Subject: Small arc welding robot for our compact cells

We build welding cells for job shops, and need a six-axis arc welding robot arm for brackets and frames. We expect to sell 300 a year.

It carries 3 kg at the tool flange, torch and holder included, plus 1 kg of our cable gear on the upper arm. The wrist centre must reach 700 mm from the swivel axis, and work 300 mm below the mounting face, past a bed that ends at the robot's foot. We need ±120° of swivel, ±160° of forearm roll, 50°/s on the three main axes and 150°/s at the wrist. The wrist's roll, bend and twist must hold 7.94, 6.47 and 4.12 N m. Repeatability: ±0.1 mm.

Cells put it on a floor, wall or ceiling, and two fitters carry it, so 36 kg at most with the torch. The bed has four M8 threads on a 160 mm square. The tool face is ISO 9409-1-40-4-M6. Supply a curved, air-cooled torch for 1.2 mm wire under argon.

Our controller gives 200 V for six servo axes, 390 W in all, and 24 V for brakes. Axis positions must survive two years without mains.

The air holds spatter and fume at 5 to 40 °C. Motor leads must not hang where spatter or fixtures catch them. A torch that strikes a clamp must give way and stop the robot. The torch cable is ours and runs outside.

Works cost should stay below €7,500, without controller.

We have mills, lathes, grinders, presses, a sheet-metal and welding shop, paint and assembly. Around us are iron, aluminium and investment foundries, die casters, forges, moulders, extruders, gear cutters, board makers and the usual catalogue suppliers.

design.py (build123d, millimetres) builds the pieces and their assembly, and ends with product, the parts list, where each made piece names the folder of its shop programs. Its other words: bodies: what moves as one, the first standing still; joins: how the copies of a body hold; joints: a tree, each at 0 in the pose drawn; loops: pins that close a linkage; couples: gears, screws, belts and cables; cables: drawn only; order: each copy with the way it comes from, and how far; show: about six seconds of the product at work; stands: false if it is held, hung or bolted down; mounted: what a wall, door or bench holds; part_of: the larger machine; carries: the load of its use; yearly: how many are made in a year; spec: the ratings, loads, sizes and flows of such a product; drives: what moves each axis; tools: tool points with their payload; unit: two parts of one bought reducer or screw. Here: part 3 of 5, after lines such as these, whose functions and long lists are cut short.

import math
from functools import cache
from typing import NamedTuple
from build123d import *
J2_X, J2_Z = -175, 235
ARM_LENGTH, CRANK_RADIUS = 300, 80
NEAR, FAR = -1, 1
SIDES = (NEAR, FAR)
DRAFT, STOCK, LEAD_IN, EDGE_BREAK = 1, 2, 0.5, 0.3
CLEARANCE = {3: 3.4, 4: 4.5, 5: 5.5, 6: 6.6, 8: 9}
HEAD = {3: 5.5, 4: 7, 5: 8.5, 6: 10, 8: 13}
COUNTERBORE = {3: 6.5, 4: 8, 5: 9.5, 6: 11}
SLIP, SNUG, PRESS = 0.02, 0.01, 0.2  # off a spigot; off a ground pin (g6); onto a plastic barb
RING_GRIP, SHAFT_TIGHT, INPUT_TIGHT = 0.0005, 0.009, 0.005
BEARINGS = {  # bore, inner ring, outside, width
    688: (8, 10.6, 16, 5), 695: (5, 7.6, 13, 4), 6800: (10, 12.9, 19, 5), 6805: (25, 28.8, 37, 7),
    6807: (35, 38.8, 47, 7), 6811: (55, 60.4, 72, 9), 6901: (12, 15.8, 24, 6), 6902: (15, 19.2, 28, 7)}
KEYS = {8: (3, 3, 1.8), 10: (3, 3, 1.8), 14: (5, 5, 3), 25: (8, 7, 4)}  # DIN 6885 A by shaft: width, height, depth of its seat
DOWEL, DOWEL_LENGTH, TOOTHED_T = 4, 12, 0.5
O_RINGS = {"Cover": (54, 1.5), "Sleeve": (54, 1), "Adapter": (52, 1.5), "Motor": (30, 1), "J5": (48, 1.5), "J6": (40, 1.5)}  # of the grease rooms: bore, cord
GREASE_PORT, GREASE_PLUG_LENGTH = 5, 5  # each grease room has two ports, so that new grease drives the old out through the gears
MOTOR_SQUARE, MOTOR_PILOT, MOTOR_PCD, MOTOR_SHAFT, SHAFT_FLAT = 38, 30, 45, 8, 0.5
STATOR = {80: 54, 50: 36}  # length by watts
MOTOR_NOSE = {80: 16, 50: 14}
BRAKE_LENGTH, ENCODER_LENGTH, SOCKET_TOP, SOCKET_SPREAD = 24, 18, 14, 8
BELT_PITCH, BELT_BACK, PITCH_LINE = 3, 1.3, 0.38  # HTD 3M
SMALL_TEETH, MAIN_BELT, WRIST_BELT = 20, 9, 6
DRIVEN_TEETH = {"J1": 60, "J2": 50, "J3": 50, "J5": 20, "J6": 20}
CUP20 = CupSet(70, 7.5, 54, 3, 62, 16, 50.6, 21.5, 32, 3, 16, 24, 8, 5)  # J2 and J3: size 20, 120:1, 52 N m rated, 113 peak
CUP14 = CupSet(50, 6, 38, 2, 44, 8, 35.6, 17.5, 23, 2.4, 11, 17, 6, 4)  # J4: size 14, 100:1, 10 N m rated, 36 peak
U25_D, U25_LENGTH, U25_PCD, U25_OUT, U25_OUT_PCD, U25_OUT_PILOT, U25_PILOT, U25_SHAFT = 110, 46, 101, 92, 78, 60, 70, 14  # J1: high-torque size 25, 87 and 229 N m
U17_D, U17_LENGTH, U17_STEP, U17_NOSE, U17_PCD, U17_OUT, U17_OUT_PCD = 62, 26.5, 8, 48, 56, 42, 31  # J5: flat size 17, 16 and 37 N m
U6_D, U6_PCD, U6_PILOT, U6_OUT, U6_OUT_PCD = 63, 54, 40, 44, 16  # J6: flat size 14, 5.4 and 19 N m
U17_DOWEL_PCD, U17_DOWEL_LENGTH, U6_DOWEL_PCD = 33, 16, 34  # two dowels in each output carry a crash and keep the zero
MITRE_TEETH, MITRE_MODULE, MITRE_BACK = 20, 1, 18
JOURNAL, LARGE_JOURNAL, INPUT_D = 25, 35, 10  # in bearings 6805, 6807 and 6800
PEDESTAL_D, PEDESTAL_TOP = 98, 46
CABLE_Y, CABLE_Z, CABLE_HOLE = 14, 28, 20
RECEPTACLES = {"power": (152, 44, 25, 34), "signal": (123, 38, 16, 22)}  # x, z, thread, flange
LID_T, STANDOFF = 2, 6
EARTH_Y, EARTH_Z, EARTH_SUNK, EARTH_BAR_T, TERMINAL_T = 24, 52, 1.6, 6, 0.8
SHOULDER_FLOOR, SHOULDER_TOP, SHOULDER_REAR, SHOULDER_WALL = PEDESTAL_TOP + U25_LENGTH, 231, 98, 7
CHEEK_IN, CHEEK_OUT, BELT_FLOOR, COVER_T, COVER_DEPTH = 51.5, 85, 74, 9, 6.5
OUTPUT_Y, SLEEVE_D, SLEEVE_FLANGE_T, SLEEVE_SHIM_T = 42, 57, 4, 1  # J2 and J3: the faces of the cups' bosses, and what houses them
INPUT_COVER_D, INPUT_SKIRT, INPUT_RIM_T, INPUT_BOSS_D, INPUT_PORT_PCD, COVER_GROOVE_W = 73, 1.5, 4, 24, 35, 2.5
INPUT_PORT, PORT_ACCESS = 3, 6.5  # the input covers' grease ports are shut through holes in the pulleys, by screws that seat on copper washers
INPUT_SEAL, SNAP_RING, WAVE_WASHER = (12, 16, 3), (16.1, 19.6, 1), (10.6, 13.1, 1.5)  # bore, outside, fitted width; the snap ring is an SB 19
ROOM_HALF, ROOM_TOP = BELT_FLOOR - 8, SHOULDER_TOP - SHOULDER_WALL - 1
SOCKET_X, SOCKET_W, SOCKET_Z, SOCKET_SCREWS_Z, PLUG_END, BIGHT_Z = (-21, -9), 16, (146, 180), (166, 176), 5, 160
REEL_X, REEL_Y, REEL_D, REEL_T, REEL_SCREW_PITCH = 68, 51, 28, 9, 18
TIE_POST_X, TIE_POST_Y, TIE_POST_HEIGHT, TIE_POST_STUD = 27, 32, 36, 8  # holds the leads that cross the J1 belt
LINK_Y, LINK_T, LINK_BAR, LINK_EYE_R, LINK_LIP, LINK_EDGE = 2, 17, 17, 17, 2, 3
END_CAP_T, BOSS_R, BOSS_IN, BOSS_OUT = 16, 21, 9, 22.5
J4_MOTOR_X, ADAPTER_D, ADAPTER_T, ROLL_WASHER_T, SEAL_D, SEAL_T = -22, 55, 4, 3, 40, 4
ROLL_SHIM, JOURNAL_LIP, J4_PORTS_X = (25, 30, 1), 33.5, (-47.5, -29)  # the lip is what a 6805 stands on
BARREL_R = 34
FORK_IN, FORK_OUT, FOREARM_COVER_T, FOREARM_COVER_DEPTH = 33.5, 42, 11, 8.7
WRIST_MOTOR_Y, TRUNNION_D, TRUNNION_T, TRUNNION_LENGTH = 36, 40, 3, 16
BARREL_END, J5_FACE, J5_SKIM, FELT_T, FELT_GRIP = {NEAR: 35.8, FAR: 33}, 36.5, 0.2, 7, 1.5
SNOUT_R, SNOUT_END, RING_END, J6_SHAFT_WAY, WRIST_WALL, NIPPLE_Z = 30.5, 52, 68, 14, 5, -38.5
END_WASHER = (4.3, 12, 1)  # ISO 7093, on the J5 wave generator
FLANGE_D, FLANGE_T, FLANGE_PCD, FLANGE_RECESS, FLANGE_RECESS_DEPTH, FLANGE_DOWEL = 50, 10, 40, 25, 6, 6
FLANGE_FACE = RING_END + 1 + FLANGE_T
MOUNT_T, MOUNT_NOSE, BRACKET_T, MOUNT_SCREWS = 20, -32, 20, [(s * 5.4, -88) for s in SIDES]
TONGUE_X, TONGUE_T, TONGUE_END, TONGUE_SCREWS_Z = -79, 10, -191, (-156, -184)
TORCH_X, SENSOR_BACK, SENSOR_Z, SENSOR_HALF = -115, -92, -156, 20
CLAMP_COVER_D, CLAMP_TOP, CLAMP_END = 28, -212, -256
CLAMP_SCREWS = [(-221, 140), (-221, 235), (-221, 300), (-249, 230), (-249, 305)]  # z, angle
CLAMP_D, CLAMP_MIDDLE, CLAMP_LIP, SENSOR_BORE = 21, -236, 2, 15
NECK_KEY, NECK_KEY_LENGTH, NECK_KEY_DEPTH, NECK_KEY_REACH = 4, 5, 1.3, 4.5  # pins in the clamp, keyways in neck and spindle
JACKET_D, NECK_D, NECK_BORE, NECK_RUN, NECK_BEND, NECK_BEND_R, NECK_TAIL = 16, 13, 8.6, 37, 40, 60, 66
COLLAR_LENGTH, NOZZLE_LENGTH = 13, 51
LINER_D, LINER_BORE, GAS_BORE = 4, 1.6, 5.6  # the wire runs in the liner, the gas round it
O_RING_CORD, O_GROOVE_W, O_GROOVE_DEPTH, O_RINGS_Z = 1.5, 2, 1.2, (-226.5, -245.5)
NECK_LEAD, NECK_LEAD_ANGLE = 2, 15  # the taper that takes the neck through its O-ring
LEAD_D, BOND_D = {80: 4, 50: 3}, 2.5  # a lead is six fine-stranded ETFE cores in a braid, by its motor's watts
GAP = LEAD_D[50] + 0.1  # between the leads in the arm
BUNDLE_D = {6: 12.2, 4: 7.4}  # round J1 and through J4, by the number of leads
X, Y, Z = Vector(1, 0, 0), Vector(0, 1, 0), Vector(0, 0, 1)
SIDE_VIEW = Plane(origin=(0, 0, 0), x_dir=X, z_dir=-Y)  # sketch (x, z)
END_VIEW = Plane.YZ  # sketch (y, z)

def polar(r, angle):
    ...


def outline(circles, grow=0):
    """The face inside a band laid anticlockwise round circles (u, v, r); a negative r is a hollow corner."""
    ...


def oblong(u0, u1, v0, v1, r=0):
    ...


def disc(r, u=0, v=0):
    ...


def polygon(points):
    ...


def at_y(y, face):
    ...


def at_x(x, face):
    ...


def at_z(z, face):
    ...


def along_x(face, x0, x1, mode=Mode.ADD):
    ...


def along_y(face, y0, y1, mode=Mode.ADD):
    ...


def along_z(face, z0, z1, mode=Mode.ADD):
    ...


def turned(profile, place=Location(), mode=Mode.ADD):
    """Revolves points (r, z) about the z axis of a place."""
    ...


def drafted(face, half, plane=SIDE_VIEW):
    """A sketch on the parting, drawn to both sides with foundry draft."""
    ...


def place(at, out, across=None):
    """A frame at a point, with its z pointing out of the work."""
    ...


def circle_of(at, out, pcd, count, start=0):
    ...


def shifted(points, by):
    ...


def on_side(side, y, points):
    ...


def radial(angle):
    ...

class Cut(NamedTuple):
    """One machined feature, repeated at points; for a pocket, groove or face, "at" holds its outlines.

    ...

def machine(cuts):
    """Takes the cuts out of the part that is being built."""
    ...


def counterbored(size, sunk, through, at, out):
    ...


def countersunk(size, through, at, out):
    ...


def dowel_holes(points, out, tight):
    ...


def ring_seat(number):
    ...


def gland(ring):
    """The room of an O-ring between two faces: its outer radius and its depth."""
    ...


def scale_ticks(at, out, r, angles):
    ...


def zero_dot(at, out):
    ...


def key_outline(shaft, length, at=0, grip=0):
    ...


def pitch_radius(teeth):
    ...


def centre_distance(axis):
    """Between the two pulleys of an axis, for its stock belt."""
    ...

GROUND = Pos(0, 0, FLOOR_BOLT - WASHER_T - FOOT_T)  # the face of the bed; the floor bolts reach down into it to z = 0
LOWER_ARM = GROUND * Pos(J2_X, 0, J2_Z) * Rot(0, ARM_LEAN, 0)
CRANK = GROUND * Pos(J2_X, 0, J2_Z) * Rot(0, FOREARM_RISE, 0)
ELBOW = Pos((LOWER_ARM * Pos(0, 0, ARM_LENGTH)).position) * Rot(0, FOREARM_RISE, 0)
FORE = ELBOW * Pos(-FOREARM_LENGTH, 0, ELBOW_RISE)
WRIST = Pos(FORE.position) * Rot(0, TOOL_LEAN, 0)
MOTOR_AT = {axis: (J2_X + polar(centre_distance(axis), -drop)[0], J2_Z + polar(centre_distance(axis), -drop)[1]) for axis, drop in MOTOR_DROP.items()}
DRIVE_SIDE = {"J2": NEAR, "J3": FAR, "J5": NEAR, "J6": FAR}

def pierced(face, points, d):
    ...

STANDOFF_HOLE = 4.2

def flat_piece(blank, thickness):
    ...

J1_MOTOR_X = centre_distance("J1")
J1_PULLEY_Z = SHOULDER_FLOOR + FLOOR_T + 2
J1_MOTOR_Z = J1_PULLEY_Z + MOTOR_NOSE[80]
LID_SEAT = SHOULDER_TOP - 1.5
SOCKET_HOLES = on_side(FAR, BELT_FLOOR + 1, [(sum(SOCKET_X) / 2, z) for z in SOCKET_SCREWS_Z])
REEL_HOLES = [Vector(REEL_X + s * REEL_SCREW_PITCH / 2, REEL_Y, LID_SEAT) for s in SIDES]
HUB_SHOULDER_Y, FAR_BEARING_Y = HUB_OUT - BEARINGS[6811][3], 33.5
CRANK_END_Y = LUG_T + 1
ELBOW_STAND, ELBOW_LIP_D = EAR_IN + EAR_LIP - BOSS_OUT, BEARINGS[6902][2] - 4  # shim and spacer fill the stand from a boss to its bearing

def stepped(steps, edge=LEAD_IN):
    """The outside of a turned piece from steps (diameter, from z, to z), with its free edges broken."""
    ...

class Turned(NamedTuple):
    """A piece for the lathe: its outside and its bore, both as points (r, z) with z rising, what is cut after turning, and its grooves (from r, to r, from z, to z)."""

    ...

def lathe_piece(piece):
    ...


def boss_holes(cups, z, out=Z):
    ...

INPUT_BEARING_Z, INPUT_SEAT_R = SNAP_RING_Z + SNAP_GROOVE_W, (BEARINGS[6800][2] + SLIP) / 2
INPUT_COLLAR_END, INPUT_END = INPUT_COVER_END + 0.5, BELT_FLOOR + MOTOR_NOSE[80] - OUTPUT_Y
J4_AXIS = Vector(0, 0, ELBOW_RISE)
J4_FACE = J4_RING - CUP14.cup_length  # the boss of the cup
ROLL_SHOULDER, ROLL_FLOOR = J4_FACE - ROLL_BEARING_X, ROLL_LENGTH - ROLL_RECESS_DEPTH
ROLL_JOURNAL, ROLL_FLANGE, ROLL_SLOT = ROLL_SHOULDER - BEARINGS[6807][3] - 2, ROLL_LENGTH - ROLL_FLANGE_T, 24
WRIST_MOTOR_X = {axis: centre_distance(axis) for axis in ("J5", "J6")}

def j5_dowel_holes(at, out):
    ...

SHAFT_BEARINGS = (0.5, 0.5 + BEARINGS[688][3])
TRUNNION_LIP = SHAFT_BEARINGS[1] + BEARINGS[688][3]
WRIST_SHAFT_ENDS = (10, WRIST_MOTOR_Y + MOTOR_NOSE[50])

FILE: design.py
WRIST_SHAFT = Turned(
    stepped([(MOTOR_SHAFT, WRIST_SHAFT_ENDS[0], MITRE_BACK), (10, MITRE_BACK, FORK_OUT - TRUNNION_LIP), (MOTOR_SHAFT + SHAFT_TIGHT, FORK_OUT - TRUNNION_LIP, WRIST_SHAFT_ENDS[1])], 0.3),
    cuts=[Cut("pocket", 6, SHAFT_FLAT, [at_x(MOTOR_SHAFT / 2, oblong(-8, 8, z0, z1, 3.5)) for z0, z1 in ((4, MITRE_BACK - 0.4), (FORK_OUT + 1, WRIST_SHAFT_ENDS[1] + 6))], X),
          Cut("tap", 4, 8, [Z * WRIST_SHAFT_ENDS[0]], -Z)])


def make_wrist_shaft():
    return lathe_piece(WRIST_SHAFT)


# ================================================================ Wrist; origin on the wrist centre, J6 along -z
J5_SEAT = J5_FACE - U17_LENGTH
J5_HOLES = circle_of((0, -J5_SEAT, 0), -Y, U17_PCD, 8, 22.5)  # the two lowest stand either side of the J6 shaft's way
NIPPLE_SEAT, WRIST_VENT = Vector(0, 0.5 - SNOUT_R, NIPPLE_Z), Vector(BARREL_R, 12, 0)
J6_HOLES = circle_of((0, 0, -SNOUT_END), -Z, U6_PCD, 6)
WRIST_CUTS = [
    *[Cut("face", 0, 6, [at_y(side * BARREL_END[side], oblong(-36, 36, -40, 36))], Y * side) for side in SIDES],
    Cut("bore", U17_D, BARREL_END[NEAR] - J5_SEAT, [-Y * BARREL_END[NEAR]], -Y),
    Cut("pocket", 20, gland("J5")[1], [at_y(-J5_SEAT, disc(O_RINGS["J5"][0] / 2 + O_RINGS["J5"][1]))], -Y),
    Cut("tap", 3, 8, J5_HOLES, -Y),
    Cut("line", JOURNAL_LIP, 5, [Y * (BARREL_END[FAR] - BEARINGS[6805][3] - 4)], -Y),
    Cut("sink", 8.5, 4, [NIPPLE_SEAT - Y * 4], -Y),
    Cut("tap", GREASE_PORT, 6, [NIPPLE_SEAT], -Y),
    Cut("drill", 2.5, SNOUT_R - J6_SHAFT_WAY / 2 + 1, [NIPPLE_SEAT], -Y),
    Cut("bore", ring_seat(6805), BEARINGS[6805][3], [Y * BARREL_END[FAR]], Y),
    scale_ticks(Y * BARREL_END[FAR], Y, BARREL_R, range(140, 251, 10)),
    Cut("face", 0, 6, [at_z(-SNOUT_END, oblong(-35, 35, -35, 35))], -Z),
    Cut("pocket", 20, gland("J6")[1], [at_z(-SNOUT_END, disc(gland("J6")[0]))], -Z),
    Cut("bore", U6_PILOT, 11 - gland("J6")[1], [Z * (gland("J6")[1] - SNOUT_END)], -Z),
    Cut("tap", 3, 8, J6_HOLES, -Z),
    scale_ticks(-Z * SNOUT_END, -Z, SNOUT_R, range(140, 221, 10)),
]
WRIST_VENT_CUT = Cut("tap", GREASE_PORT, WRIST_WALL + 2, [WRIST_VENT], X)


@cache
def wrist_outside():
    with BuildPart() as wrist:
        along_y(disc(BARREL_R), -60, 60)
        along_z(Rot(0, 0, 90) * disc(SNOUT_R), -70, 0)
        fillet([e for e in wrist.edges() if e.geom_type not in (GeomType.LINE, GeomType.CIRCLE)], 4)
        near, far = (BARREL_END[side] + STOCK + 0.5 for side in SIDES)
        add(drafted(oblong(-near, far, -SNOUT_END - STOCK - 0.5, 50), 40, END_VIEW), mode=Mode.INTERSECT)
    return wrist.part


@cache
def wrist_core():
    """Rooms for the J5 reducer, the mitre gears and the J6 input, with three prints."""
    web, near, far = U17_OUT / 2 + 1, U17_D / 2 - STOCK, JOURNAL_LIP / 2 - STOCK
    with BuildPart() as core:
        turned([(0, -65), (near, -52), (near, -J5_SEAT - STOCK), (web, -J5_SEAT - STOCK), (web, 16), (far, 20), (far, 52), (0, 60)], place((0, 0, 0), Y))
        along_y(outline([(0, 0, BARREL_R - WRIST_WALL), (0, -24, 15)]), 2, BARREL_END[FAR] - BEARINGS[6805][3] - 3)
        turned([(0, -80), (U6_PILOT / 2 - STOCK, -70), (U6_PILOT / 2 - STOCK, 9 - SNOUT_END), (J6_SHAFT_WAY / 2, 9 - SNOUT_END), (J6_SHAFT_WAY / 2, 0), (0, 0)])
    return core.part


def make_wrist_body():
    with BuildPart() as wrist:
        add(wrist_outside())
        add(wrist_core(), mode=Mode.SUBTRACT)
        machine([*WRIST_CUTS, WRIST_VENT_CUT])
    return wrist.part


def wrist_seal_blank():
    """Soft oiled felt, squeezed by a third between the J5 reducer's screws and the fork; it keeps fume and spatter out of the gap."""
    return disc((U17_D + FELT_GRIP) / 2) - disc((U17_NOSE - FELT_GRIP) / 2)


def make_wrist_seal():
    return flat_piece(wrist_seal_blank(), FELT_T)


# Tool flange: z = 0 on the J6 output, z toward the tool. ISO 9409-1-40-4-M6
# Its three dowels are pressed in on the bench, and two of them slide into the J6 output, so that no press loads the reducer's bearing.
FLANGE_FLOOR = FLANGE_T - FLANGE_RECESS_DEPTH
FLANGE_HOLES, J6_DOWEL_HOLES = circle_of((0, 0, FLANGE_FLOOR), Z, U6_OUT_PCD, 6), circle_of((0, 0, 0), Z, U6_DOWEL_PCD, 2)
TOOL_FLANGE = Turned(
    stepped([(10 - SLIP, -2, 0), (FLANGE_D, 0, FLANGE_T)]),
    [(0, FLANGE_FLOOR), (FLANGE_RECESS / 2, FLANGE_FLOOR), (FLANGE_RECESS / 2, FLANGE_T - LEAD_IN), (FLANGE_RECESS / 2 + LEAD_IN, FLANGE_T)],
    [*countersunk(3, FLANGE_FLOOR + 1, FLANGE_HOLES, Z),  # so that the recess is free to its full depth
     Cut("tap", 6, FLANGE_T + 2.5, circle_of((0, 0, FLANGE_T), Z, FLANGE_PCD, 4, 45), Z),
     Cut("ream", FLANGE_DOWEL, FLANGE_T + 1, [Vector(0, FLANGE_PCD / 2, FLANGE_T)], Z),
     dowel_holes(J6_DOWEL_HOLES, -Z, True)])
FLANGE_ZERO = zero_dot((0, FLANGE_D / 2, 2.5), Y)  # meets the mark on the J6 reducer's ring


def make_tool_flange():
    return lathe_piece(TOOL_FLANGE._replace(cuts=[*TOOL_FLANGE.cuts, FLANGE_ZERO]))


# ================================================================ Torch holder, in the wrist's frame
MOUNT_FACE = -FLANGE_FACE - MOUNT_T
MOUNT_HOLES = circle_of((0, 0, MOUNT_FACE), -Z, FLANGE_PCD, 4, 45)
MOUNT_SUNK, MOUNT_SPIGOT, MOUNT_SCREW_SEAT = 6, 5, 1
MOUNT_POINTER, MOUNT_POINTER_D, MOUNT_POINTER_LENGTH, MOUNT_POINTER_DEPTH = Vector(MOUNT_NOSE + 3.5, 0, -FLANGE_FACE), 3, 14, 5
# Two dowels at each face from the mount to the sensor keep the tool point through a knock or a refit
MOUNT_DOWELS = [Vector(MOUNT_NOSE, s * 6.5, -95) for s in SIDES]
TONGUE_DOWELS = [Vector(TONGUE_X, 0, z + 9) for z in TONGUE_SCREWS_Z]
SENSOR_DOWELS = [Vector(SENSOR_BACK, s * 13, SENSOR_Z) for s in SIDES]
# The spigot centres the mount and the flange's dowel only clocks it, so the dowel's seat is a slot toward the axis
MOUNT_SLOT_PLAY, MOUNT_SLOT_DEPTH = 0.3, 7
MOUNT_SLOT = at_z(-FLANGE_FACE, outline([(0, s * MOUNT_SLOT_PLAY - FLANGE_PCD / 2, (FLANGE_DOWEL + SLIP) / 2) for s in SIDES]))
MOUNT_CUTS = [
    Cut("pocket", 8, MOUNT_SUNK, [at_z(MOUNT_FACE, outline([(k * p.X, k * p.Y, COUNTERBORE[6] / 2) for k in (1, 1.4)])) for p in MOUNT_HOLES], -Z),
    Cut("drill", CLEARANCE[6], MOUNT_T + 1, MOUNT_HOLES, -Z),
    Cut("pocket", 5, MOUNT_SLOT_DEPTH, [MOUNT_SLOT], Z),
    Cut("sink", 9, FLANGE_D / 2 - MOUNT_SCREW_SEAT, [Vector(FLANGE_D / 2, y, z) for y, z in MOUNT_SCREWS], X),
    Cut("drill", CLEARANCE[5], MOUNT_SCREW_SEAT - MOUNT_NOSE + 1, [Vector(MOUNT_NOSE, y, z) for y, z in MOUNT_SCREWS], -X),
    dowel_holes(MOUNT_DOWELS, -X, False),
    Cut("ream", MOUNT_POINTER_D, MOUNT_POINTER_DEPTH, [MOUNT_POINTER], Z),
]


def mount_outline():
    with BuildSketch() as sketch:
        Circle(FLANGE_D / 2)
        add(oblong(MOUNT_NOSE, 0, -BRACKET_T / 2 - 2, BRACKET_T / 2 + 2))
        fillet([v for v in sketch.vertices() if MOUNT_NOSE < v.X < -1], 5.5)
    return sketch.face()


def make_torch_mount():
    with BuildPart() as mount:
        along_z(mount_outline(), MOUNT_FACE, -FLANGE_FACE)
        along_z(disc((FLANGE_RECESS - SLIP) / 2), -FLANGE_FACE, MOUNT_SPIGOT - FLANGE_FACE)
        machine(MOUNT_CUTS)
        chamfer([e for e in mount.edges() if MOUNT_SLOT.distance_to(e @ 0.5) < 1e-4], LEAD_IN)
    return mount.part


BRACKET = [(MOUNT_NOSE, -82, 0), (TONGUE_X + 12, -101, 12), (TONGUE_X + 1, TONGUE_END + 1, 1), (TONGUE_X + TONGUE_T - 5, TONGUE_END + 5, 5), (TONGUE_X + TONGUE_T + 10, -143, -10), (MOUNT_NOSE, -102, 0)]
BRACKET_CUTS = [
    Cut("tap", 5, 14, [Vector(MOUNT_NOSE, y, z) for y, z in MOUNT_SCREWS], X),
    Cut("drill", CLEARANCE[5], TONGUE_T + 1, [Vector(TONGUE_X, 0, z) for z in TONGUE_SCREWS_Z], -X),
    dowel_holes(MOUNT_DOWELS, X, True),
    dowel_holes(TONGUE_DOWELS, -X, True),
]


def make_torch_bracket():
    with BuildPart() as bracket:
        along_y(outline(BRACKET), -BRACKET_T / 2, BRACKET_T / 2)
        machine(BRACKET_CUTS)
    return bracket.part


INSULATOR = [(-10, SENSOR_Z + 11, 13), (-10, SENSOR_Z - 11, 13), (-12.5, -185, -5), (-4, -188, 3), (4, -188, 3), (12.5, -185, -5), (10, SENSOR_Z - 11, 13), (10, SENSOR_Z + 11, 13)]
SENSOR_HOLES = [Vector(SENSOR_BACK, a * 13, SENSOR_Z + b * 14) for a in SIDES for b in SIDES]
INSULATOR_SUNK = 7
INSULATOR_CUTS = [
    *counterbored(5, INSULATOR_SUNK, TONGUE_X - SENSOR_BACK + 1, shifted(SENSOR_HOLES, X * (TONGUE_X - SENSOR_BACK)), X),
    Cut("tap", 5, TONGUE_X - SENSOR_BACK + 2, [Vector(TONGUE_X, 0, z) for z in TONGUE_SCREWS_Z], X),
    dowel_holes(TONGUE_DOWELS, X, False),
    dowel_holes(SENSOR_DOWELS, -X, False),
]


def make_insulator():
    with BuildPart() as insulator:
        along_x(outline(INSULATOR), SENSOR_BACK, TONGUE_X)
        machine(INSULATOR_CUTS)
    return insulator.part


# Torch clamp and neck, about the torch's axis. The brass clamp carries the welding current, and its two pins clock spindle and neck.
# Nothing live can be touched: the cover insulates the clamp, plastic screws plug the holes over its set screws, and the neck wears a jacket.
CLAMP_BORE, CLAMP_LOW = NECK_D + 0.05, CLAMP_END + CLAMP_LIP
NECK_KEYS = [Vector(0, CLAMP_D / 2, CLAMP_MIDDLE + s * NECK_KEY_REACH) for s in SIDES]


def clamp_threads(d, depth):
    return [Cut("tap", 4, depth, [radial(angle) * d / 2 + Z * z], radial(angle)) for z, angle in CLAMP_SCREWS]


def keyway():
    """Across the joint, so that it is open at the ends of both spindle and neck."""
    return Cut("pocket", 3, NECK_KEY_DEPTH, [at_y(NECK_D / 2, outline([(0, p.Z + 0.3 * s, (NECK_KEY + SLIP) / 2) for s, p in zip(SIDES, NECK_KEYS)]))], Y)


TORCH_CLAMP = Turned(
    stepped([(CLAMP_D, CLAMP_LOW, CLAMP_TOP)]),
    [(CLAMP_BORE / 2 + LEAD_IN, CLAMP_LOW), (CLAMP_BORE / 2, CLAMP_LOW + LEAD_IN), (CLAMP_BORE / 2, CLAMP_TOP - LEAD_IN), (CLAMP_BORE / 2 + LEAD_IN, CLAMP_TOP)],
    [*clamp_threads(CLAMP_D, 6), Cut("ream", NECK_KEY, 5, NECK_KEYS, Y)],
    [(NECK_D / 2, NECK_D / 2 + O_GROOVE_DEPTH, z - O_GROOVE_W / 2, z + O_GROOVE_W / 2) for z in O_RINGS_Z])
COVER_BORE_R, COVER_LIP_R = CLAMP_D / 2 + 0.03, JACKET_D / 2 + 0.1
CLAMP_COVER = Turned(
    stepped([(CLAMP_COVER_D, CLAMP_END, CLAMP_TOP)], 1),
    [(COVER_LIP_R, CLAMP_END), (COVER_LIP_R, CLAMP_LOW), (COVER_BORE_R, CLAMP_LOW), (COVER_BORE_R, CLAMP_TOP - LEAD_IN), (COVER_BORE_R + LEAD_IN, CLAMP_TOP)],
    clamp_threads(CLAMP_COVER_D, 5.5))


def make_torch_clamp():
    return lathe_piece(TORCH_CLAMP)


def make_clamp_cover():
    return lathe_piece(CLAMP_COVER)


NECK_END_AT = Vector(NECK_BEND_R, 0, CLAMP_MIDDLE - NECK_RUN) + Vector(-polar(NECK_BEND_R, NECK_BEND)[0], 0, -polar(NECK_BEND_R, NECK_BEND)[1])
NECK_WAY = Vector(polar(1, NECK_BEND)[1], 0, -polar(1, NECK_BEND)[0])
NECK_TIP = NECK_END_AT + NECK_WAY * NECK_TAIL
NECK_THREAD = Cut("tap", 10, 13, [NECK_TIP], NECK_WAY)


def bent_tube(d, bore, top, beyond):
    """Along the neck, from a height to a distance beyond its tip."""
    with BuildPart() as tube:
        with BuildLine() as path:
            run = Line((0, 0, top), (0, 0, CLAMP_MIDDLE - NECK_RUN))
            TangentArc(run @ 1, NECK_END_AT, tangent=-Z)
            Line(NECK_END_AT, NECK_TIP + NECK_WAY * beyond)
        with BuildSketch(Plane.XY.offset(top)):
            Circle(d / 2)
            Circle(bore / 2, mode=Mode.SUBTRACT)
        sweep(path=path.line)
    return tube.part


def make_torch_neck():
    with BuildPart() as neck:
        add(bent_tube(NECK_D, NECK_BORE, CLAMP_MIDDLE, 0))
        chamfer(neck.edges().group_by(Axis.Z)[-1].sort_by(SortBy.RADIUS)[-1], NECK_LEAD * math.tan(math.radians(NECK_LEAD_ANGLE)), NECK_LEAD, reference=neck.faces().sort_by(Axis.Z)[-1])
        machine([NECK_THREAD, keyway()])
    return neck.part


# ================================================================ Bought parts
def key_socket(across_flats, top, depth):
    along_z(Face(Wire.make_polygon([polar(across_flats / math.sqrt(3), 60 * k) for k in range(6)])), top - depth, top + 1, Mode.SUBTRACT)


@cache
def screw(standard, d, length):
    """Origin under the head (on top of a countersunk or set screw), shank toward -z."""
    r, tip = d / 2, 0.12 * d if d < 6 else 0.6
    shank = [(0, -length), (r - tip, -length), (r, tip - length)]
    key = {3: 2.5, 4: 3, 5: 4, 6: 5, 8: 6}[d]
    with BuildPart() as part:
        if standard == "ISO4762":
            turned([*shank, (r, 0), (HEAD[d] / 2, 0), (HEAD[d] / 2, 0.9 * d), (0.45 * HEAD[d], d), (0, d)])
            key_socket(key, d, 0.55 * d)
        elif standard == "ISO7380":
            turned([*shank, (r, 0), (0.95 * d, 0), (0.95 * d, 0.08 * d), (0.86 * d, 0.22 * d), (0.65 * d, 0.42 * d), (0.39 * d, 0.55 * d), (0, 0.55 * d)])
            key_socket(key - 0.5 - 0.5 * (d > 4), 0.55 * d, 0.4 * d)
        elif standard == "ISO10642":
            turned([*shank, (r, -0.62 * d), (1.12 * d, 0), (0, 0)])
            key_socket(key - 0.5 - 0.5 * (d > 4), 0, 0.44 * d)
        else:
            turned([*shank, (r, 0), (0, 0)])
            key_socket(d / 2, 0, 0.52 * d)
    return part.part


@cache
def sleeve(bore, outside, length):
    with BuildPart() as part:
        turned([(bore / 2, 0), (outside / 2, 0), (outside / 2, length), (bore / 2, length)])
    return part.part


def shim(shaft, outside, thickness):
    return sleeve(shaft + 0.1, outside, thickness)


def inner_ring(number):
    bore, ring, _, width = BEARINGS[number]
    return unit_piece([(bore / 2 + 0.2, 0), (ring / 2, 0), (ring / 2, width), (bore / 2 + 0.2, width), (bore / 2, width - 0.2), (bore / 2, 0.2)])


@cache
def outer_ring(number):
    """With its balls and seals, which lie back from the faces."""
    bore, ring, outside, width = BEARINGS[number]
    r, land = ring / 2 + 0.03, (outside - ring + bore) / 2
    with BuildPart() as part:
        turned([(r, 0.3), (land, 0.3), (land, 0), (outside / 2 - 0.2, 0), (outside / 2, 0.2), (outside / 2, width - 0.2), (outside / 2 - 0.2, width), (land, width), (land, width - 0.3), (r, width - 0.3)])
    return part.part


def d_section(d, grow=0):
    """A shaft with its flat toward +x."""
    r, flat = d / 2 + grow, d / 2 + grow - SHAFT_FLAT
    v = math.sqrt(r * r - flat * flat)
    return Face(Wire([Edge.make_three_point_arc((flat, v), (-r, 0), (flat, -v)), Edge.make_line((flat, -v), (flat, v))]))


def key_section(shaft, grow=0):
    """Across a key that stands in its shaft, toward +y."""
    width, height, depth = KEYS[shaft]
    return oblong(-width / 2 - grow, width / 2 + grow, 0, shaft / 2 + height - depth + 20 * grow)


def unit_piece(profile, cuts=()):
    with BuildPart() as part:
        turned(profile)
        machine(cuts)
    return part.part


# Servo motors: z = 0 on the flange, shaft toward +z, sockets toward +y
MOTOR_THREADS = Cut("tap", 4, 7, circle_of((0, 0, 0), Z, MOTOR_PCD, 4, 45), Z)


def motor_length(watts):
    return STATOR[watts] + BRAKE_LENGTH + ENCODER_LENGTH


def socket_at(watts, side):
    """The power and brake plug lies toward -x, the encoder plug toward +x."""
    return Vector(side * SOCKET_SPREAD, SOCKET_TOP, ENCODER_LENGTH - 5 - motor_length(watts))


@cache
def motor_stator(watts):
    half = MOTOR_SQUARE / 2
    with BuildPart() as stator:
        along_z(oblong(-half, half, -half, half, 3), -STATOR[watts], 0)
        along_z(disc(MOTOR_PILOT / 2), 0, 2.5)
        along_z(disc(10.5), 4 - STATOR[watts], -8, Mode.SUBTRACT)
        along_z(disc(MOTOR_SHAFT / 2 + 0.03), -STATOR[watts], 2.5, Mode.SUBTRACT)
        machine([MOTOR_THREADS])
    return stator.part


@cache
def motor_rotor(watts):
    with BuildPart() as rotor:
        along_z(disc(MOTOR_SHAFT / 2), 8 - motor_length(watts), 4)
        along_z(disc(10.2), 4.1 - STATOR[watts], -8.1)
        if watts == 80:
            along_z(disc(MOTOR_SHAFT / 2), 4, MOTOR_NOSE[watts])
            along_z(key_section(MOTOR_SHAFT), MOTOR_NOSE[watts] - 10.5, MOTOR_NOSE[watts] - 0.5)
        else:
            along_z(d_section(MOTOR_SHAFT), 4, MOTOR_NOSE[watts])
    return rotor.part


def motor_brake(watts):
    r, top = MOTOR_SQUARE / 2 - 0.5, -STATOR[watts]
    return unit_piece([(4.2, top - BRAKE_LENGTH), (r, top - BRAKE_LENGTH), (r, top), (4.2, top)])


def motor_encoder(watts):
    half, end = MOTOR_SQUARE / 2 - 0.5, -motor_length(watts)
    with BuildPart() as encoder:
        along_z(oblong(-half, half, -half, SOCKET_TOP - 4, 6), end, end + ENCODER_LENGTH)
        along_z(disc(4.2), end + 7, end + ENCODER_LENGTH, Mode.SUBTRACT)
        for side in SIDES:
            at = socket_at(watts, side)
            along_z(oblong(at.X - 5, at.X + 5, at.Y - 5, at.Y, 1), at.Z - 4, at.Z + 4)
    return encoder.part


# Cup sets: z = 0 on the face of the cup's boss, the circular spline toward +z; the teeth are left off
SET_SCREW, DIAPHRAGM, CUP_WALL = 4, 0.8, 0.6
GENERATOR_HUB = {CUP20: (10.5, 13, 16), CUP14: (8, 12.5, 15.3)}  # radius, its end, its set screw


@cache
def circular_spline(cups):
    seat, top, bore = cups.cup_length, cups.cup_length + cups.ring_t, cups.cup_d / 2 + 0.03
    pilot, r = (cups.pilot - SLIP) / 2, (cups.d - SLIP) / 2
    return unit_piece([(bore, seat - cups.pilot_t), (pilot, seat - cups.pilot_t), (pilot, seat), (r, seat), (r, top), (bore, top)],
                      [Cut("drill", CLEARANCE[3], cups.ring_t, circle_of((0, 0, top), Z, cups.pcd, cups.holes, 180 / cups.holes if cups == CUP20 else 0), Z)])


@cache
def flexspline(cups):
    bore, boss, r, top = cups.boss_bore / 2, cups.boss_d / 2, cups.cup_d / 2, cups.cup_length + cups.ring_t - 0.5
    floor = DIAPHRAGM + CUP_WALL
    return unit_piece([(bore, 0), (boss, 0), (boss, DIAPHRAGM), (r, DIAPHRAGM), (r, top), (r - CUP_WALL, top), (r - CUP_WALL, floor), (boss, floor), (boss, cups.boss_t), (bore, cups.boss_t)],
                      [Cut("drill", CLEARANCE[cups.boss_screw], cups.boss_t, boss_holes(cups, cups.boss_t), Z)])


def generator_thread(cups):
    hub, _, z = GENERATOR_HUB[cups]
    return Cut("tap", 3, hub - (INPUT_D / 2 if cups == CUP20 else MOTOR_SHAFT / 2 - SHAFT_FLAT), [Vector(hub, 0, z)], X)


@cache
def wave_generator(cups):
    """Of the rigid type: keyed on the input shaft of J2 and J3, where its nose backs the bearing, and with a bore to suit the flat of the J4 motor."""
    (hub, end, _), r, top = GENERATOR_HUB[cups], cups.cup_d / 2 - CUP_WALL - 0.05, cups.cup_length + cups.ring_t - 0.5
    with BuildPart() as part:
        turned([(0, end), (hub, end), (hub, cups.cup_length + 0.5), (r, cups.cup_length + 0.5), (r, top), (0, top)])
        if cups == CUP20:
            along_z(disc(INPUT_D / 2 + 2), top, INPUT_BEARING_Z)
        for bore in [disc(INPUT_D / 2 + 0.01), key_section(INPUT_D, 0.01)] if cups == CUP20 else [d_section(MOTOR_SHAFT, 0.01)]:
            along_z(bore, end, INPUT_BEARING_Z, Mode.SUBTRACT)
        machine([generator_thread(cups)._replace(kind="sink")])
    return part.part


# Housed units: z = 0 on the output's face, the housing toward +z. Each is a housing with the circular spline and the
# outer race of the crossed roller bearing, an output flange with the flexspline, and an input with the wave generator.
U25_OUT_THREADS = Cut("tap", 5, 10, circle_of((0, 0, 0), -Z, U25_OUT_PCD, 8, 22.5), -Z)
U25_HEADS = 7
U17_OUT_THREADS = Cut("tap", 3, 8, circle_of((0, 0, 0), -Z, U17_OUT_PCD, 6), -Z)
U6_FACE = RING_END + 1
U6_OUT_THREADS = Cut("tap", 3, 7, circle_of((0, 0, 0), -Z, U6_OUT_PCD, 6), -Z)
U6_SUNK, J5_DOWEL_DEPTH = 3.2, 6.5
U17_HUB_END = WRIST_SHAFT_ENDS[0] - 0.4  # past the end of the shaft, so that the washer clamps the hub


def u25_housing():
    top, r = U25_LENGTH, U25_D / 2
    return unit_piece([(46.03, U25_HEADS), (r, U25_HEADS), (r, top), (U25_PILOT / 2, top), (U25_PILOT / 2, top + 3), (8.53, top + 3), (8.53, 40), (31.2, 40), (31.2, 28), (42, 28), (42, 14.05), (46.03, 14.05)],
                      [Cut("drill", CLEARANCE[4], top, circle_of((0, 0, top), Z, U25_PCD, 8, 22.5), Z)])


def u25_output():
    return unit_piece([(0, -3), (U25_OUT_PILOT / 2, -3), (U25_OUT_PILOT / 2, 0), (U25_OUT / 2, 0), (U25_OUT / 2, 14), (31, 14), (31, 39), (30.3, 39), (30.3, 14), (7.53, 14), (7.53, 4), (0, 4)], [U25_OUT_THREADS])


def u25_input():
    shoulder = J1_PULLEY_Z - PEDESTAL_TOP
    top = shoulder + MAIN_BELT + 2
    with BuildPart() as part:
        turned([(0, 4.05), (7.5, 4.05), (7.5, 29), (30.25, 29), (30.25, 39.9), (8.5, 39.9), (8.5, shoulder), (U25_SHAFT / 2, shoulder), (U25_SHAFT / 2, top), (0, top)])
        along_z(key_section(U25_SHAFT), shoulder, top - 0.5)
    return part.part


def u17_housing():
    top, r, bore = U17_LENGTH, (U17_D - SLIP) / 2, U17_OUT / 2 + 0.03
    return unit_piece([(bore, 1), (U17_NOSE / 2, 1), (U17_NOSE / 2, U17_STEP), (r, U17_STEP), (r, top), (bore, top)], [Cut("drill", CLEARANCE[3], top - U17_STEP, circle_of((0, 0, top), Z, U17_PCD, 8, 22.5), Z)])


def u17_output():
    r, top = U17_OUT / 2, U17_LENGTH - 1.6
    return unit_piece([(JOURNAL / 2, 0), (r, 0), (r, top), (r - CUP_WALL, top), (r - CUP_WALL, 13), (6, 13), (6, 11), (JOURNAL / 2, 11)],
                      [U17_OUT_THREADS, Cut("sink", DOWEL, J5_DOWEL_DEPTH, j5_dowel_holes((0, 0, 0), -Z), -Z)])


def u17_input():
    shoulder, top, end = J5_FACE - MITRE_BACK, U17_LENGTH - 1.6, J5_FACE - U17_HUB_END
    with BuildPart() as part:
        along_z(disc(U17_OUT / 2 - CUP_WALL - 0.05), shoulder + 0.5, top)
        along_z(disc(END_WASHER[1] / 2), shoulder, end)
        along_z(d_section(MOTOR_SHAFT, 0.01), shoulder, end, Mode.SUBTRACT)
        along_z(disc(MOTOR_SHAFT / 2 + 0.01), shoulder, shoulder + 0.5, Mode.SUBTRACT)
    return part.part


def u6_housing():
    top, r = U6_FACE - SNOUT_END, U6_D / 2
    holes = circle_of((0, 0, 1), -Z, U6_PCD, 6)
    return unit_piece([(22.03, 1), (r - 1, 1), (r, 2), (r, top - 0.5), (r - 0.5, top), (U6_PILOT / 2, top), (U6_PILOT / 2, top + 10), (5.03, top + 10), (5.03, top + 5), (17.7, top + 5), (17.7, 10.05), (22.03, 10.05)],
                      [Cut("sink", 6, U6_SUNK, holes, -Z), Cut("drill", CLEARANCE[3], top - 1, holes, -Z), scale_ticks((0, 0, 1), -Z, r, (70, 80, 90, 100, 110, 180))])


def u6_output():
    return unit_piece([(0, 2.5), (5, 2.5), (5, 0), (U6_OUT / 2, 0), (U6_OUT / 2, 10), (17.5, 10), (17.5, 21.5), (17, 21.5), (17, 11), (0, 11)],
                      [U6_OUT_THREADS, Cut("sink", DOWEL + SNUG, DOWEL_LENGTH / 2 + 0.5, J6_DOWEL_HOLES, -Z)])


def u6_input():
    collar = U6_FACE - MITRE_BACK
    with BuildPart() as part:
        turned([(0, 11.05), (5, 11.05), (5, 15), (16.95, 15), (16.95, 21.9), (5, 21.9), (5, collar), (0, collar)])
        along_z(d_section(MOTOR_SHAFT), collar, U6_FACE - WRIST_SHAFT_ENDS[0])
    return part.part


# Pulleys: z = 0 on the hub's end. Those of J1 to J3 are keyed; on those of the wrist the set screw bears on a flat.
# Only the motor's pulley has flanges: the belt is hooked round it, and slides sideways onto the plain one.
def set_screw_tip(belt, bore):
    return bore / 2 - SHAFT_FLAT * (belt == WRIST_BELT)


def pulley_thread(teeth, belt, bore):
    rim = pitch_radius(teeth) - PITCH_LINE
    return Cut("tap", 3, rim - set_screw_tip(belt, bore), [Vector(rim, 0, belt / 2 + 1.25)], X)


@cache
def pulley(teeth, belt, bore, flanged):
    rim, width = pitch_radius(teeth) - PITCH_LINE, belt + 2
    with BuildPart() as part:
        with BuildSketch(Plane.XY.offset(0.5)):
            Circle(rim)
            with PolarLocations(rim - 0.3, teeth, 180 / teeth):
                Circle(0.95, mode=Mode.SUBTRACT)
        extrude(amount=width - 0.5)
        along_z(disc(bore / 2 + 1.2), 0, 0.5)
        for z in (0.5, width - 0.6) if flanged else ():
            along_z(disc(rim + 2.2), z, z + 0.6)
        along_z(disc(bore / 2 + 0.01), 0, width, Mode.SUBTRACT)
        if belt == MAIN_BELT:
            along_z(key_section(bore, 0.01), 0, width, Mode.SUBTRACT)
        machine([pulley_thread(teeth, belt, bore)._replace(kind="sink")])
    return part.part


def cheek_pulley():
    """Recessed over the seal's boss; its two holes are turned over the grease ports to reach them."""
    width = MAIN_BELT + 2
    with BuildPart() as part:
        add(pulley(DRIVEN_TEETH["J2"], MAIN_BELT, INPUT_D, False))
        machine([Cut("sink", INPUT_BOSS_D + 1, INPUT_COLLAR_END - INPUT_END + width, [Vector(0, 0, 0)], -Z), Cut("drill", PORT_ACCESS, width, circle_of(Z * width, Z, INPUT_PORT_PCD, 2, 90), Z)])
    return part.part


@cache
def belt(axis):
    """Round the driven pulley at the origin and the motor's on +x; its teeth are left off."""
    wrist = axis in ("J5", "J6")
    wheels = [(0, 0, pitch_radius(DRIVEN_TEETH[axis]) - PITCH_LINE), (centre_distance(axis), 0, pitch_radius(SMALL_TEETH) - PITCH_LINE)]
    top = 1.25 + (WRIST_BELT if wrist else MAIN_BELT)
    with BuildPart() as part:
        along_z(outline(wheels, BELT_BACK), 1.25, top)
        along_z(outline(wheels), 1.25, top, Mode.SUBTRACT)
    return part.part


MITRE_HUB_R, MITRE_SCREW_Z = 8, 15.5
MITRE_THREAD = Cut("tap", 3, MITRE_HUB_R - MOTOR_SHAFT / 2 + SHAFT_FLAT, [Vector(MITRE_HUB_R, 0, MITRE_SCREW_Z)], X)


def mitre_gear():
    """Its cones meet in the origin; the teeth are the involutes of the back cone."""
    cone, pressure, backlash = MITRE_TEETH * MITRE_MODULE / math.sqrt(2), math.radians(20), 0.12
    involute = lambda angle: math.tan(angle) - angle
    flank = []
    for rise in (-1.25, -0.8, -0.4, 0, 0.5, 1):
        roll = math.acos(min(cone * math.cos(pressure) / (cone + rise * MITRE_MODULE), 1))
        half = (math.pi * MITRE_MODULE - backlash) / (4 * cone) + involute(pressure) - involute(roll)
        flank.append((math.tan(math.pi / 4 + math.atan(rise * MITRE_MODULE / cone)), math.degrees(half * math.sqrt(2))))
    rim = [(slope, 360 * k / MITRE_TEETH + s * half) for k in range(MITRE_TEETH) for s in SIDES for slope, half in flank[::-s]]
    with BuildPart() as gear:
        loft([at_z(z, polygon([polar(slope * z, angle) for slope, angle in rim])) for z in (5, 12)], ruled=True)
        turned([(0, 7.6), (6.2, 7.6), (8, 5.8), (11, 9), (9, 11), (0, 11)], mode=Mode.INTERSECT)
        along_z(disc(MITRE_HUB_R), 10, MITRE_BACK)
        along_z(disc(MOTOR_SHAFT / 2 + 0.01), 0, MITRE_BACK, Mode.SUBTRACT)
        machine([MITRE_THREAD._replace(kind="sink")])
    return gear.part


def parallel_key(shaft, length):
    return flat_piece(key_outline(shaft, length), KEYS[shaft][1])


def dowel(d, length):
    r, edge = d / 2, d / 10
    return unit_piece([(0, 0), (r - edge, 0), (r, edge), (r, length - edge), (r - edge, length), (0, length)])


def lip_seal(bore, outside, width):
    """z = 0 on its closed back."""
    section = [(0, 0.6), (0.3, 0), (1, 0), (1, 1), (0.7, 1), (0.7, 0.3), (0.45, 0.3), (0.3, 0.8), (0, 0.8)]
    return unit_piece([((bore + u * (outside - bore)) / 2, v * width) for u, v in section])

def snap_ring():
    bore, outside, width = SNAP_RING
    with BuildPart() as ring:
        with BuildSketch(SIDE_VIEW):
            add(oblong(bore / 2, outside / 2, 0, width))
        revolve(axis=Axis.Z, revolution_arc=345)
    return ring.part


def wave_washer():
    """One open turn of three waves, 0.2 thick, which clings in its bore; it stands 0.2 higher than its room."""
    (bore, outside, height), strip = WAVE_WASHER, 0.2
    rises = {angle: height * math.sin(math.radians(1.5 * angle)) ** 2 for angle in range(0, 341, 10)}
    with BuildPart() as washer:
        loft([Rot(0, 0, angle) * at_y(0, oblong(bore / 2, outside / 2, z, z + strip)) for angle, z in rises.items()], ruled=True)
    return washer.part


def grease_nipple():
    with BuildPart() as nipple:
        along_z(polygon([polar(4, 60 * k) for k in range(6)]), 0, 3)
        along_z(disc(GREASE_PORT / 2), -4.5, 0)
        machine([Cut("csk", 5, 0, [Z * 3], Z)])
    return nipple.part


# The connector of the arm's harness and the reel, in the frame of the shoulder
SOCKET_Y = ROOM_HALF - SOCKET_W / 2
SOCKET_THREADS = Cut("tap", 3, 9, on_side(FAR, ROOM_HALF, [(p.X, p.Z) for p in SOCKET_HOLES]), Y)
REEL_THREADS = Cut("tap", 3, 6.5, shifted(REEL_HOLES, Z * (ROOM_TOP - LID_SEAT)), Z)
REEL_OUTLET = Vector(REEL_X - REEL_D / 2, REEL_Y - REEL_D / 2 + 3, ROOM_TOP - REEL_T / 2)


def harness_socket():
    with BuildPart() as socket:
        along_z(oblong(*SOCKET_X, ROOM_HALF - SOCKET_W, ROOM_HALF, 1), *SOCKET_Z)
        machine([SOCKET_THREADS])
    return socket.part


def harness_plug():
    half = SOCKET_W / 2 - 0.5
    with BuildPart() as plug:
        along_x(oblong(SOCKET_Y - half, SOCKET_Y + half, BIGHT_Z - 12, BIGHT_Z + 12, 2), SOCKET_X[1], PLUG_END)
    return plug.part


def spring_reel():
    with BuildPart() as reel:
        along_z(outline([(REEL_X, REEL_Y, REEL_D / 2), (REEL_OUTLET.X + 3, REEL_OUTLET.Y, 3)]), ROOM_TOP - REEL_T, ROOM_TOP)
        machine([REEL_THREADS])
    return reel.part


TIE_EYE = 1.5 * GAP + 3


def harness_tie():
    """Round the six leads and the bonding wire, which run along x, with an eye for the reel's cord."""
    near, far = -1.5 * GAP - BOND_D - 0.2, 1.5 * GAP
    with BuildPart() as tie:
        along_x(oblong(near - 1, far + 1, -GAP - 1, GAP + 1, 2.5), -2.5, 2.5)
        along_x(oblong(far + 0.5, TIE_EYE + 2, -2, 2), -2.5, 2.5)
        along_x(oblong(near, far, -GAP, GAP, 1.5), -2.5, 2.5, Mode.SUBTRACT)
    return tie.part


def tie_post():
    """z = 0 on the floor; its tie goes round four leads, which run along y."""
    eye = BUNDLE_D[4] / 2
    with BuildPart() as post:
        turned([(0, -TIE_POST_STUD), (2, -TIE_POST_STUD), (2, 0), (3, 0), (3, TIE_POST_HEIGHT - eye), (0, TIE_POST_HEIGHT - eye)])
        along_y(disc(eye + 1.2, 0, TIE_POST_HEIGHT), -2, 2)
        along_y(disc(eye + 0.1, 0, TIE_POST_HEIGHT), -4, 4, Mode.SUBTRACT)
    return post.part


def stop_pad(d, thickness):
    return unit_piece([(0, -6), (2.5, -6), (2.5, 0), (d / 2, 0), (d / 2, thickness - 1), (d / 2 - 1, thickness), (0, thickness)])


SLEEVE_LENGTH = ROLL_FLOOR - ROLL_JOURNAL - 1


def grommet():
    r, bore = CABLE_HOLE / 2, BUNDLE_D[6] / 2
    return unit_piece([(bore, -6), (r, -6), (r, 0), (r + 2.5, 0), (r + 2.5, 1.5), (bore, 2.5)])


def blanking_plug():
    r = CLEARANCE[6] / 2 + 0.15
    return unit_piece([(0, -SHOULDER_WALL), (r - 0.5, -SHOULDER_WALL), (r, 1 - SHOULDER_WALL), (r, 0), (4.5, 0), (4.5, 1.5), (0, 1.5)])


def terminal_end(size):
    return Vector(0, 4 - 4 * size, TERMINAL_T + 1.7)


def ring_terminal(size):
    end = terminal_end(size)
    with BuildPart() as terminal:
        along_z(pierced(outline([(0, 0, size - 0.2), (0, -2 * size, 2.2)]), [(0, 0)], size + 0.3), 0, TERMINAL_T)
        along_y(disc(2.2, 0, end.Z), end.Y, -size - 2.5)
    return terminal.part


EARTH_WAYS = [-15 + 5 * k for k in range(7)]  # six motors and the bonding wire


def earth_bar():
    with BuildPart() as bar:
        along_z(pierced(oblong(-EARTH_Y - 6, EARTH_Y + 6, -5, 5), [(s * EARTH_Y, 0) for s in SIDES], 5.3), 0, EARTH_BAR_T)
        machine([Cut("sink", 3, 0.5, [Vector(way, 0, EARTH_BAR_T) for way in EARTH_WAYS], Z)])
    return bar.part


def lifting_eye():
    with BuildPart() as eye:
        turned([(0, -11), (3, -11), (3, 0), (6.5, 0), (6.5, 3), (4, 8), (0, 8)])
        with Locations(Location((0, 0, 18.5), (90, 0, 0))):
            Torus(10, 2.6)
    return eye.part


def receptacle(kind):
    """z = 0 on the panel; it is clamped by its ring nut."""
    _, _, thread, flange = RECEPTACLES[kind]
    r = thread / 2
    return unit_piece([(0, -14), (r - 1, -14), (r, -13), (r, 0), (flange / 2, 0), (flange / 2, 3), (r + 1.5, 3), (r + 1.5, 9), (r - 0.5, 9), (r - 0.5, 2), (0, 2)])


def receptacle_nut(kind):
    _, _, thread, flange = RECEPTACLES[kind]
    return sleeve(thread, flange - 1, 4)


def standoff():
    with BuildPart() as part:
        along_z(disc(STANDOFF_HOLE / 2), 0, LID_T + STANDOFF)
        along_z(disc(1.5), 0, LID_T + STANDOFF, Mode.SUBTRACT)
    return part.part


# Shock sensor, in the wrist's frame about the torch's axis; only its spindle is live, inside an insulating sleeve
SENSOR_THREADS = Cut("tap", 5, 9, shifted(SENSOR_HOLES, -X * TORCH_X), X)
SENSOR_TOP, SENSOR_LOW = SENSOR_Z + 22, SENSOR_Z - 22
STEM_TOP = SENSOR_TOP + 53


def sensor_body():
    back, front, half = SENSOR_BACK - TORCH_X, -21, SENSOR_HALF
    with BuildPart() as body:
        along_z(outline([(back - 1, 1 - half, 1), (back - 1, half - 1, 1), (front + 9, half - 2, 2), (front + 2, 11, 2), (front + 2, -11, 2), (front + 9, 2 - half, 2)]), SENSOR_LOW, SENSOR_TOP)
        chamfer(body.edges().filter_by(Axis.Z, reverse=True), 0.8)
        turned([(0, SENSOR_LOW - 9), (18, SENSOR_LOW - 9), (19, SENSOR_LOW - 8), (19, SENSOR_LOW), (0, SENSOR_LOW)])
        for z in (SENSOR_Z - 14, SENSOR_Z + 14):  # channels with the heads of its own screws
            along_x(disc(4, -half, z), front, 8, Mode.SUBTRACT)
            along_x(disc(3, 2 - half, z), -12, -7)
        turned([(0, -3), (3, -3), (3, 3), (0, 3)], place((-16.5, -16.5, SENSOR_Z + 2), radial(225)))
        along_z(disc(SENSOR_BORE / 2), SENSOR_LOW - 9, SENSOR_TOP, Mode.SUBTRACT)
        machine([SENSOR_THREADS, Cut("sink", DOWEL, DOWEL_LENGTH / 2, shifted(SENSOR_DOWELS, -X * TORCH_X), X)])
    return body.part


def sensor_head():
    z, r = SENSOR_TOP, SENSOR_BORE / 2
    with BuildPart() as head:
        turned([(r, z), (18, z), (18, z + 2), (20.5, z + 2), (20.5, z + 9), (14, z + 9), (14, z + 25), (12, z + 28), (r, z + 28)])
        turned([(0, 10), (4, 10), (4, 17.5), (0, 17.5)], place((0, 0, z + 18), radial(140)))
    return head.part


def sensor_spindle():
    """Carries current, gas and wire from the torch cable's stem to the neck."""
    z, r, bore = SENSOR_TOP + 28, NECK_D / 2, GAS_BORE / 2
    return unit_piece([(bore, CLAMP_MIDDLE), (r - LEAD_IN, CLAMP_MIDDLE), (r, CLAMP_MIDDLE + 1), (r, z), (5, z), (5, z + 18), (4.2, z + 19), (4.2, z + 21), (5, z + 22), (5, STEM_TOP), (bore, STEM_TOP)], [keyway()])


def sensor_sleeve():
    z, r, bore, rim = SENSOR_TOP + 28, SENSOR_BORE / 2, NECK_D / 2, CLAMP_D / 2 + 1
    return unit_piece([(bore, CLAMP_TOP), (rim, CLAMP_TOP), (rim, CLAMP_TOP + 1.5), (r, CLAMP_TOP + 1.5), (r, z), (9, z), (9, z + 1), (5, z + 1), (5, z), (bore, z)])


def sensor_boot():
    z, r = SENSOR_LOW - 9, SENSOR_BORE / 2
    return unit_piece([(r, z), (r, CLAMP_TOP + 6), (13, CLAMP_TOP + 6), (14.5, z - 15), (12.5, z - 12), (15.5, z - 8), (14.5, z - 5), (18, z - 2), (18, z)])


def sensor_switch():
    with BuildPart() as switch:
        along_y(outline([(6, SENSOR_TOP - 8, 5), (-7, SENSOR_TOP - 9, 5), (2, SENSOR_Z - 12, 20), (-3, CLAMP_TOP + 6, 4), (7, CLAMP_TOP + 6, 4)]), SENSOR_HALF, SENSOR_HALF + 11)
        fillet(switch.edges().group_by(Axis.Y)[-1], 3)
    return switch.part


# Torch consumables: z = 0 on the neck's end, z toward the work
GAS_HOLES, HOLDER_END = COLLAR_LENGTH + 10.5, COLLAR_LENGTH + 24


def tip_holder():
    with BuildPart() as holder:
        turned([(GAS_BORE / 2, -10), (5, -10), (5, 0), (NECK_D / 2, 0), (NECK_D / 2, COLLAR_LENGTH), (6, COLLAR_LENGTH), (6, COLLAR_LENGTH + 8), (4.5, COLLAR_LENGTH + 8), (4.5, HOLDER_END),
                (3, HOLDER_END), (3, HOLDER_END - 8), (LINER_D / 2, HOLDER_END - 8), (LINER_D / 2, GAS_HOLES + 2), (GAS_BORE / 2, GAS_HOLES + 1.2)])
        along_x(disc(1, 0, GAS_HOLES), -6, 6, Mode.SUBTRACT)
        along_y(disc(1, 0, GAS_HOLES), -6, 6, Mode.SUBTRACT)
    return holder.part


FERRULE_BORE, FERRULE_D, BUSH_RIM = 15, 16.4, 1.5


def nozzle_bush():
    """Covers the tip holder from the neck's jacket to the nozzle; the brass ferrule on it is dead."""
    bore, r = NECK_D / 2 + 0.02, FERRULE_BORE / 2
    return unit_piece([(bore, 0), (FERRULE_D / 2, 0), (FERRULE_D / 2, BUSH_RIM), (r, BUSH_RIM), (r, COLLAR_LENGTH), (bore, COLLAR_LENGTH)])


def contact_tip():
    end = COLLAR_LENGTH + NOZZLE_LENGTH - 2
    return unit_piece([(1.2, HOLDER_END - 7), (3, HOLDER_END - 7), (3, HOLDER_END), (4, HOLDER_END), (4, end - 7), (2, end), (0.65, end), (0.65, HOLDER_END - 5)])


def wire_liner():
    return bent_tube(LINER_D, LINER_BORE, STEM_TOP, HOLDER_END - 7)


def o_ring(bore, cord):
    with BuildPart() as ring:
        Torus((bore + cord) / 2, cord / 2)
    return ring.part


def gas_nozzle():
    end = COLLAR_LENGTH + NOZZLE_LENGTH
    return unit_piece([(6, COLLAR_LENGTH), (7.7, COLLAR_LENGTH), (7.7, end - 8), (6.8, end), (5.5, end), (6.3, end - 8), (6.3, COLLAR_LENGTH + 9), (6, COLLAR_LENGTH + 9)])


# ================================================================ Places
def facing(side, y, x=0, z=0):
    return place((x, side * y, z), Y * side)


def toward(side, y, x=0, z=0):
    return place((x, side * y, z), Y * -side)


MAIN_AXES, WRIST_AXES = ("J2", "J3"), ("J5", "J6")
MOTORS = {  # z = 0 on the flange
    "J1": GROUND * place((J1_MOTOR_X, 0, J1_MOTOR_Z), -Z, Y) * Rot(0, 0, 180),
    "J2": GROUND * facing(NEAR, BELT_FLOOR, *MOTOR_AT["J2"]) * Rot(0, 0, -90),
    "J3": GROUND * facing(FAR, BELT_FLOOR, *MOTOR_AT["J3"]) * Rot(0, 0, -90),
    "J4": ELBOW * place(J4_AXIS + X * J4_MOTOR_X, -X, Y),
    "J5": FORE * facing(NEAR, WRIST_MOTOR_Y, WRIST_MOTOR_X["J5"]) * Rot(0, 0, 180),
    "J6": FORE * facing(FAR, WRIST_MOTOR_Y, WRIST_MOTOR_X["J6"]) * Rot(0, 0, 180),
}
WATTS = {"J1": 80, "J2": 80, "J3": 80, "J4": 50, "J5": 50, "J6": 50}
UNITS = {  # z = 0 on the output's face
    "J1": GROUND * Pos(0, 0, PEDESTAL_TOP),
    "J2": GROUND * facing(NEAR, OUTPUT_Y, J2_X, J2_Z),
    "J3": GROUND * facing(FAR, OUTPUT_Y, J2_X, J2_Z),
    "J4": ELBOW * place(J4_AXIS + X * J4_FACE, X),
    "J5": WRIST * toward(NEAR, J5_FACE),
    "J6": WRIST * Pos(0, 0, -U6_FACE),
}
OUTPUTS = {**UNITS, "J2": LOWER_ARM * facing(NEAR, OUTPUT_Y), "J3": CRANK * facing(FAR, OUTPUT_Y), "J4": UNITS["J4"] * Rot(0, 0, 90), "J5": FORE * toward(NEAR, J5_FACE)}
J6_TURN = Rot(0, 0, 180 / MITRE_TEETH - 90)  # half a tooth off, with the set screw toward the opening of J5
WRIST_SHAFTS = {axis: FORE * facing(DRIVE_SIDE[axis], 0) for axis in WRIST_AXES}
WRIST_SHAFTS["J6"] = WRIST * facing(FAR, 0)
INPUTS = {**UNITS, "J1": UNITS["J1"] * Rot(0, 0, 180), "J5": OUTPUTS["J5"], "J6": UNITS["J6"] * J6_TURN}
MITRES = [WRIST_SHAFTS["J6"], WRIST * J6_TURN * Rot(180, 0, 0)]
PLATES = {axis: MOTORS[axis] * Rot(0, 0, 0 if axis == "J1" else 90) for axis in ("J1", *MAIN_AXES, *WRIST_AXES)}
BELT_WIDTH = {axis: WRIST_BELT if axis in WRIST_AXES else MAIN_BELT for axis in PLATES}
MOTOR_PULLEYS = {axis: MOTORS[axis] * Pos(0, 0, MOTOR_NOSE[WATTS[axis]] - BELT_WIDTH[axis] - 2) for axis in PLATES}
DRIVEN_PULLEYS = {
    "J1": GROUND * place((0, 0, J1_PULLEY_Z + MAIN_BELT + 2), -Z),
    **{axis: UNITS[axis] * Pos(0, 0, INPUT_END - MAIN_BELT - 2) for axis in MAIN_AXES},
    **{axis: WRIST_SHAFTS[axis] * Pos(0, 0, FORK_OUT) for axis in WRIST_AXES},
}
DRIVEN_BORE = {"J1": U25_SHAFT, "J2": INPUT_D, "J3": INPUT_D, "J5": MOTOR_SHAFT, "J6": MOTOR_SHAFT}
BELTS = {axis: Plane(at.position, x_dir=MOTOR_PULLEYS[axis].position - at.position, z_dir=at.z_axis.direction).location for axis, at in DRIVEN_PULLEYS.items()}
TRUNNIONS = [FORE * toward(side, FORK_OUT) for side in SIDES]
SHAFT_BEARING_AT = [at * Pos(0, 0, z) for at in TRUNNIONS for z in SHAFT_BEARINGS]
LINK_PINS = [frame * facing(FAR, 0, -CRANK_RADIUS) for frame in (CRANK, ELBOW)]
LINK_BEARING_AT = [at * Pos(0, 0, LINK_Y + LINK_LIP + k * BEARINGS[6901][3]) for at in LINK_PINS for k in (0, 1)]
ELBOW_PINS = [*(ELBOW * facing(side, BOSS_OUT) for side in SIDES), CRANK * facing(NEAR, CRANK_END_Y)]
ELBOW_BEARING_AT = [at * Pos(0, 0, ELBOW_STAND) for at in ELBOW_PINS]
CRANK_SHAFT_AT = CRANK * toward(FAR, OUTPUT_Y) * Rot(0, 0, -90)
ROLL_SHAFT_AT = ELBOW * place(J4_AXIS + X * J4_FACE, -X, Z)
HUB_BEARING_AT = [LOWER_ARM * facing(side, HUB_SHOULDER_Y) for side in SIDES]
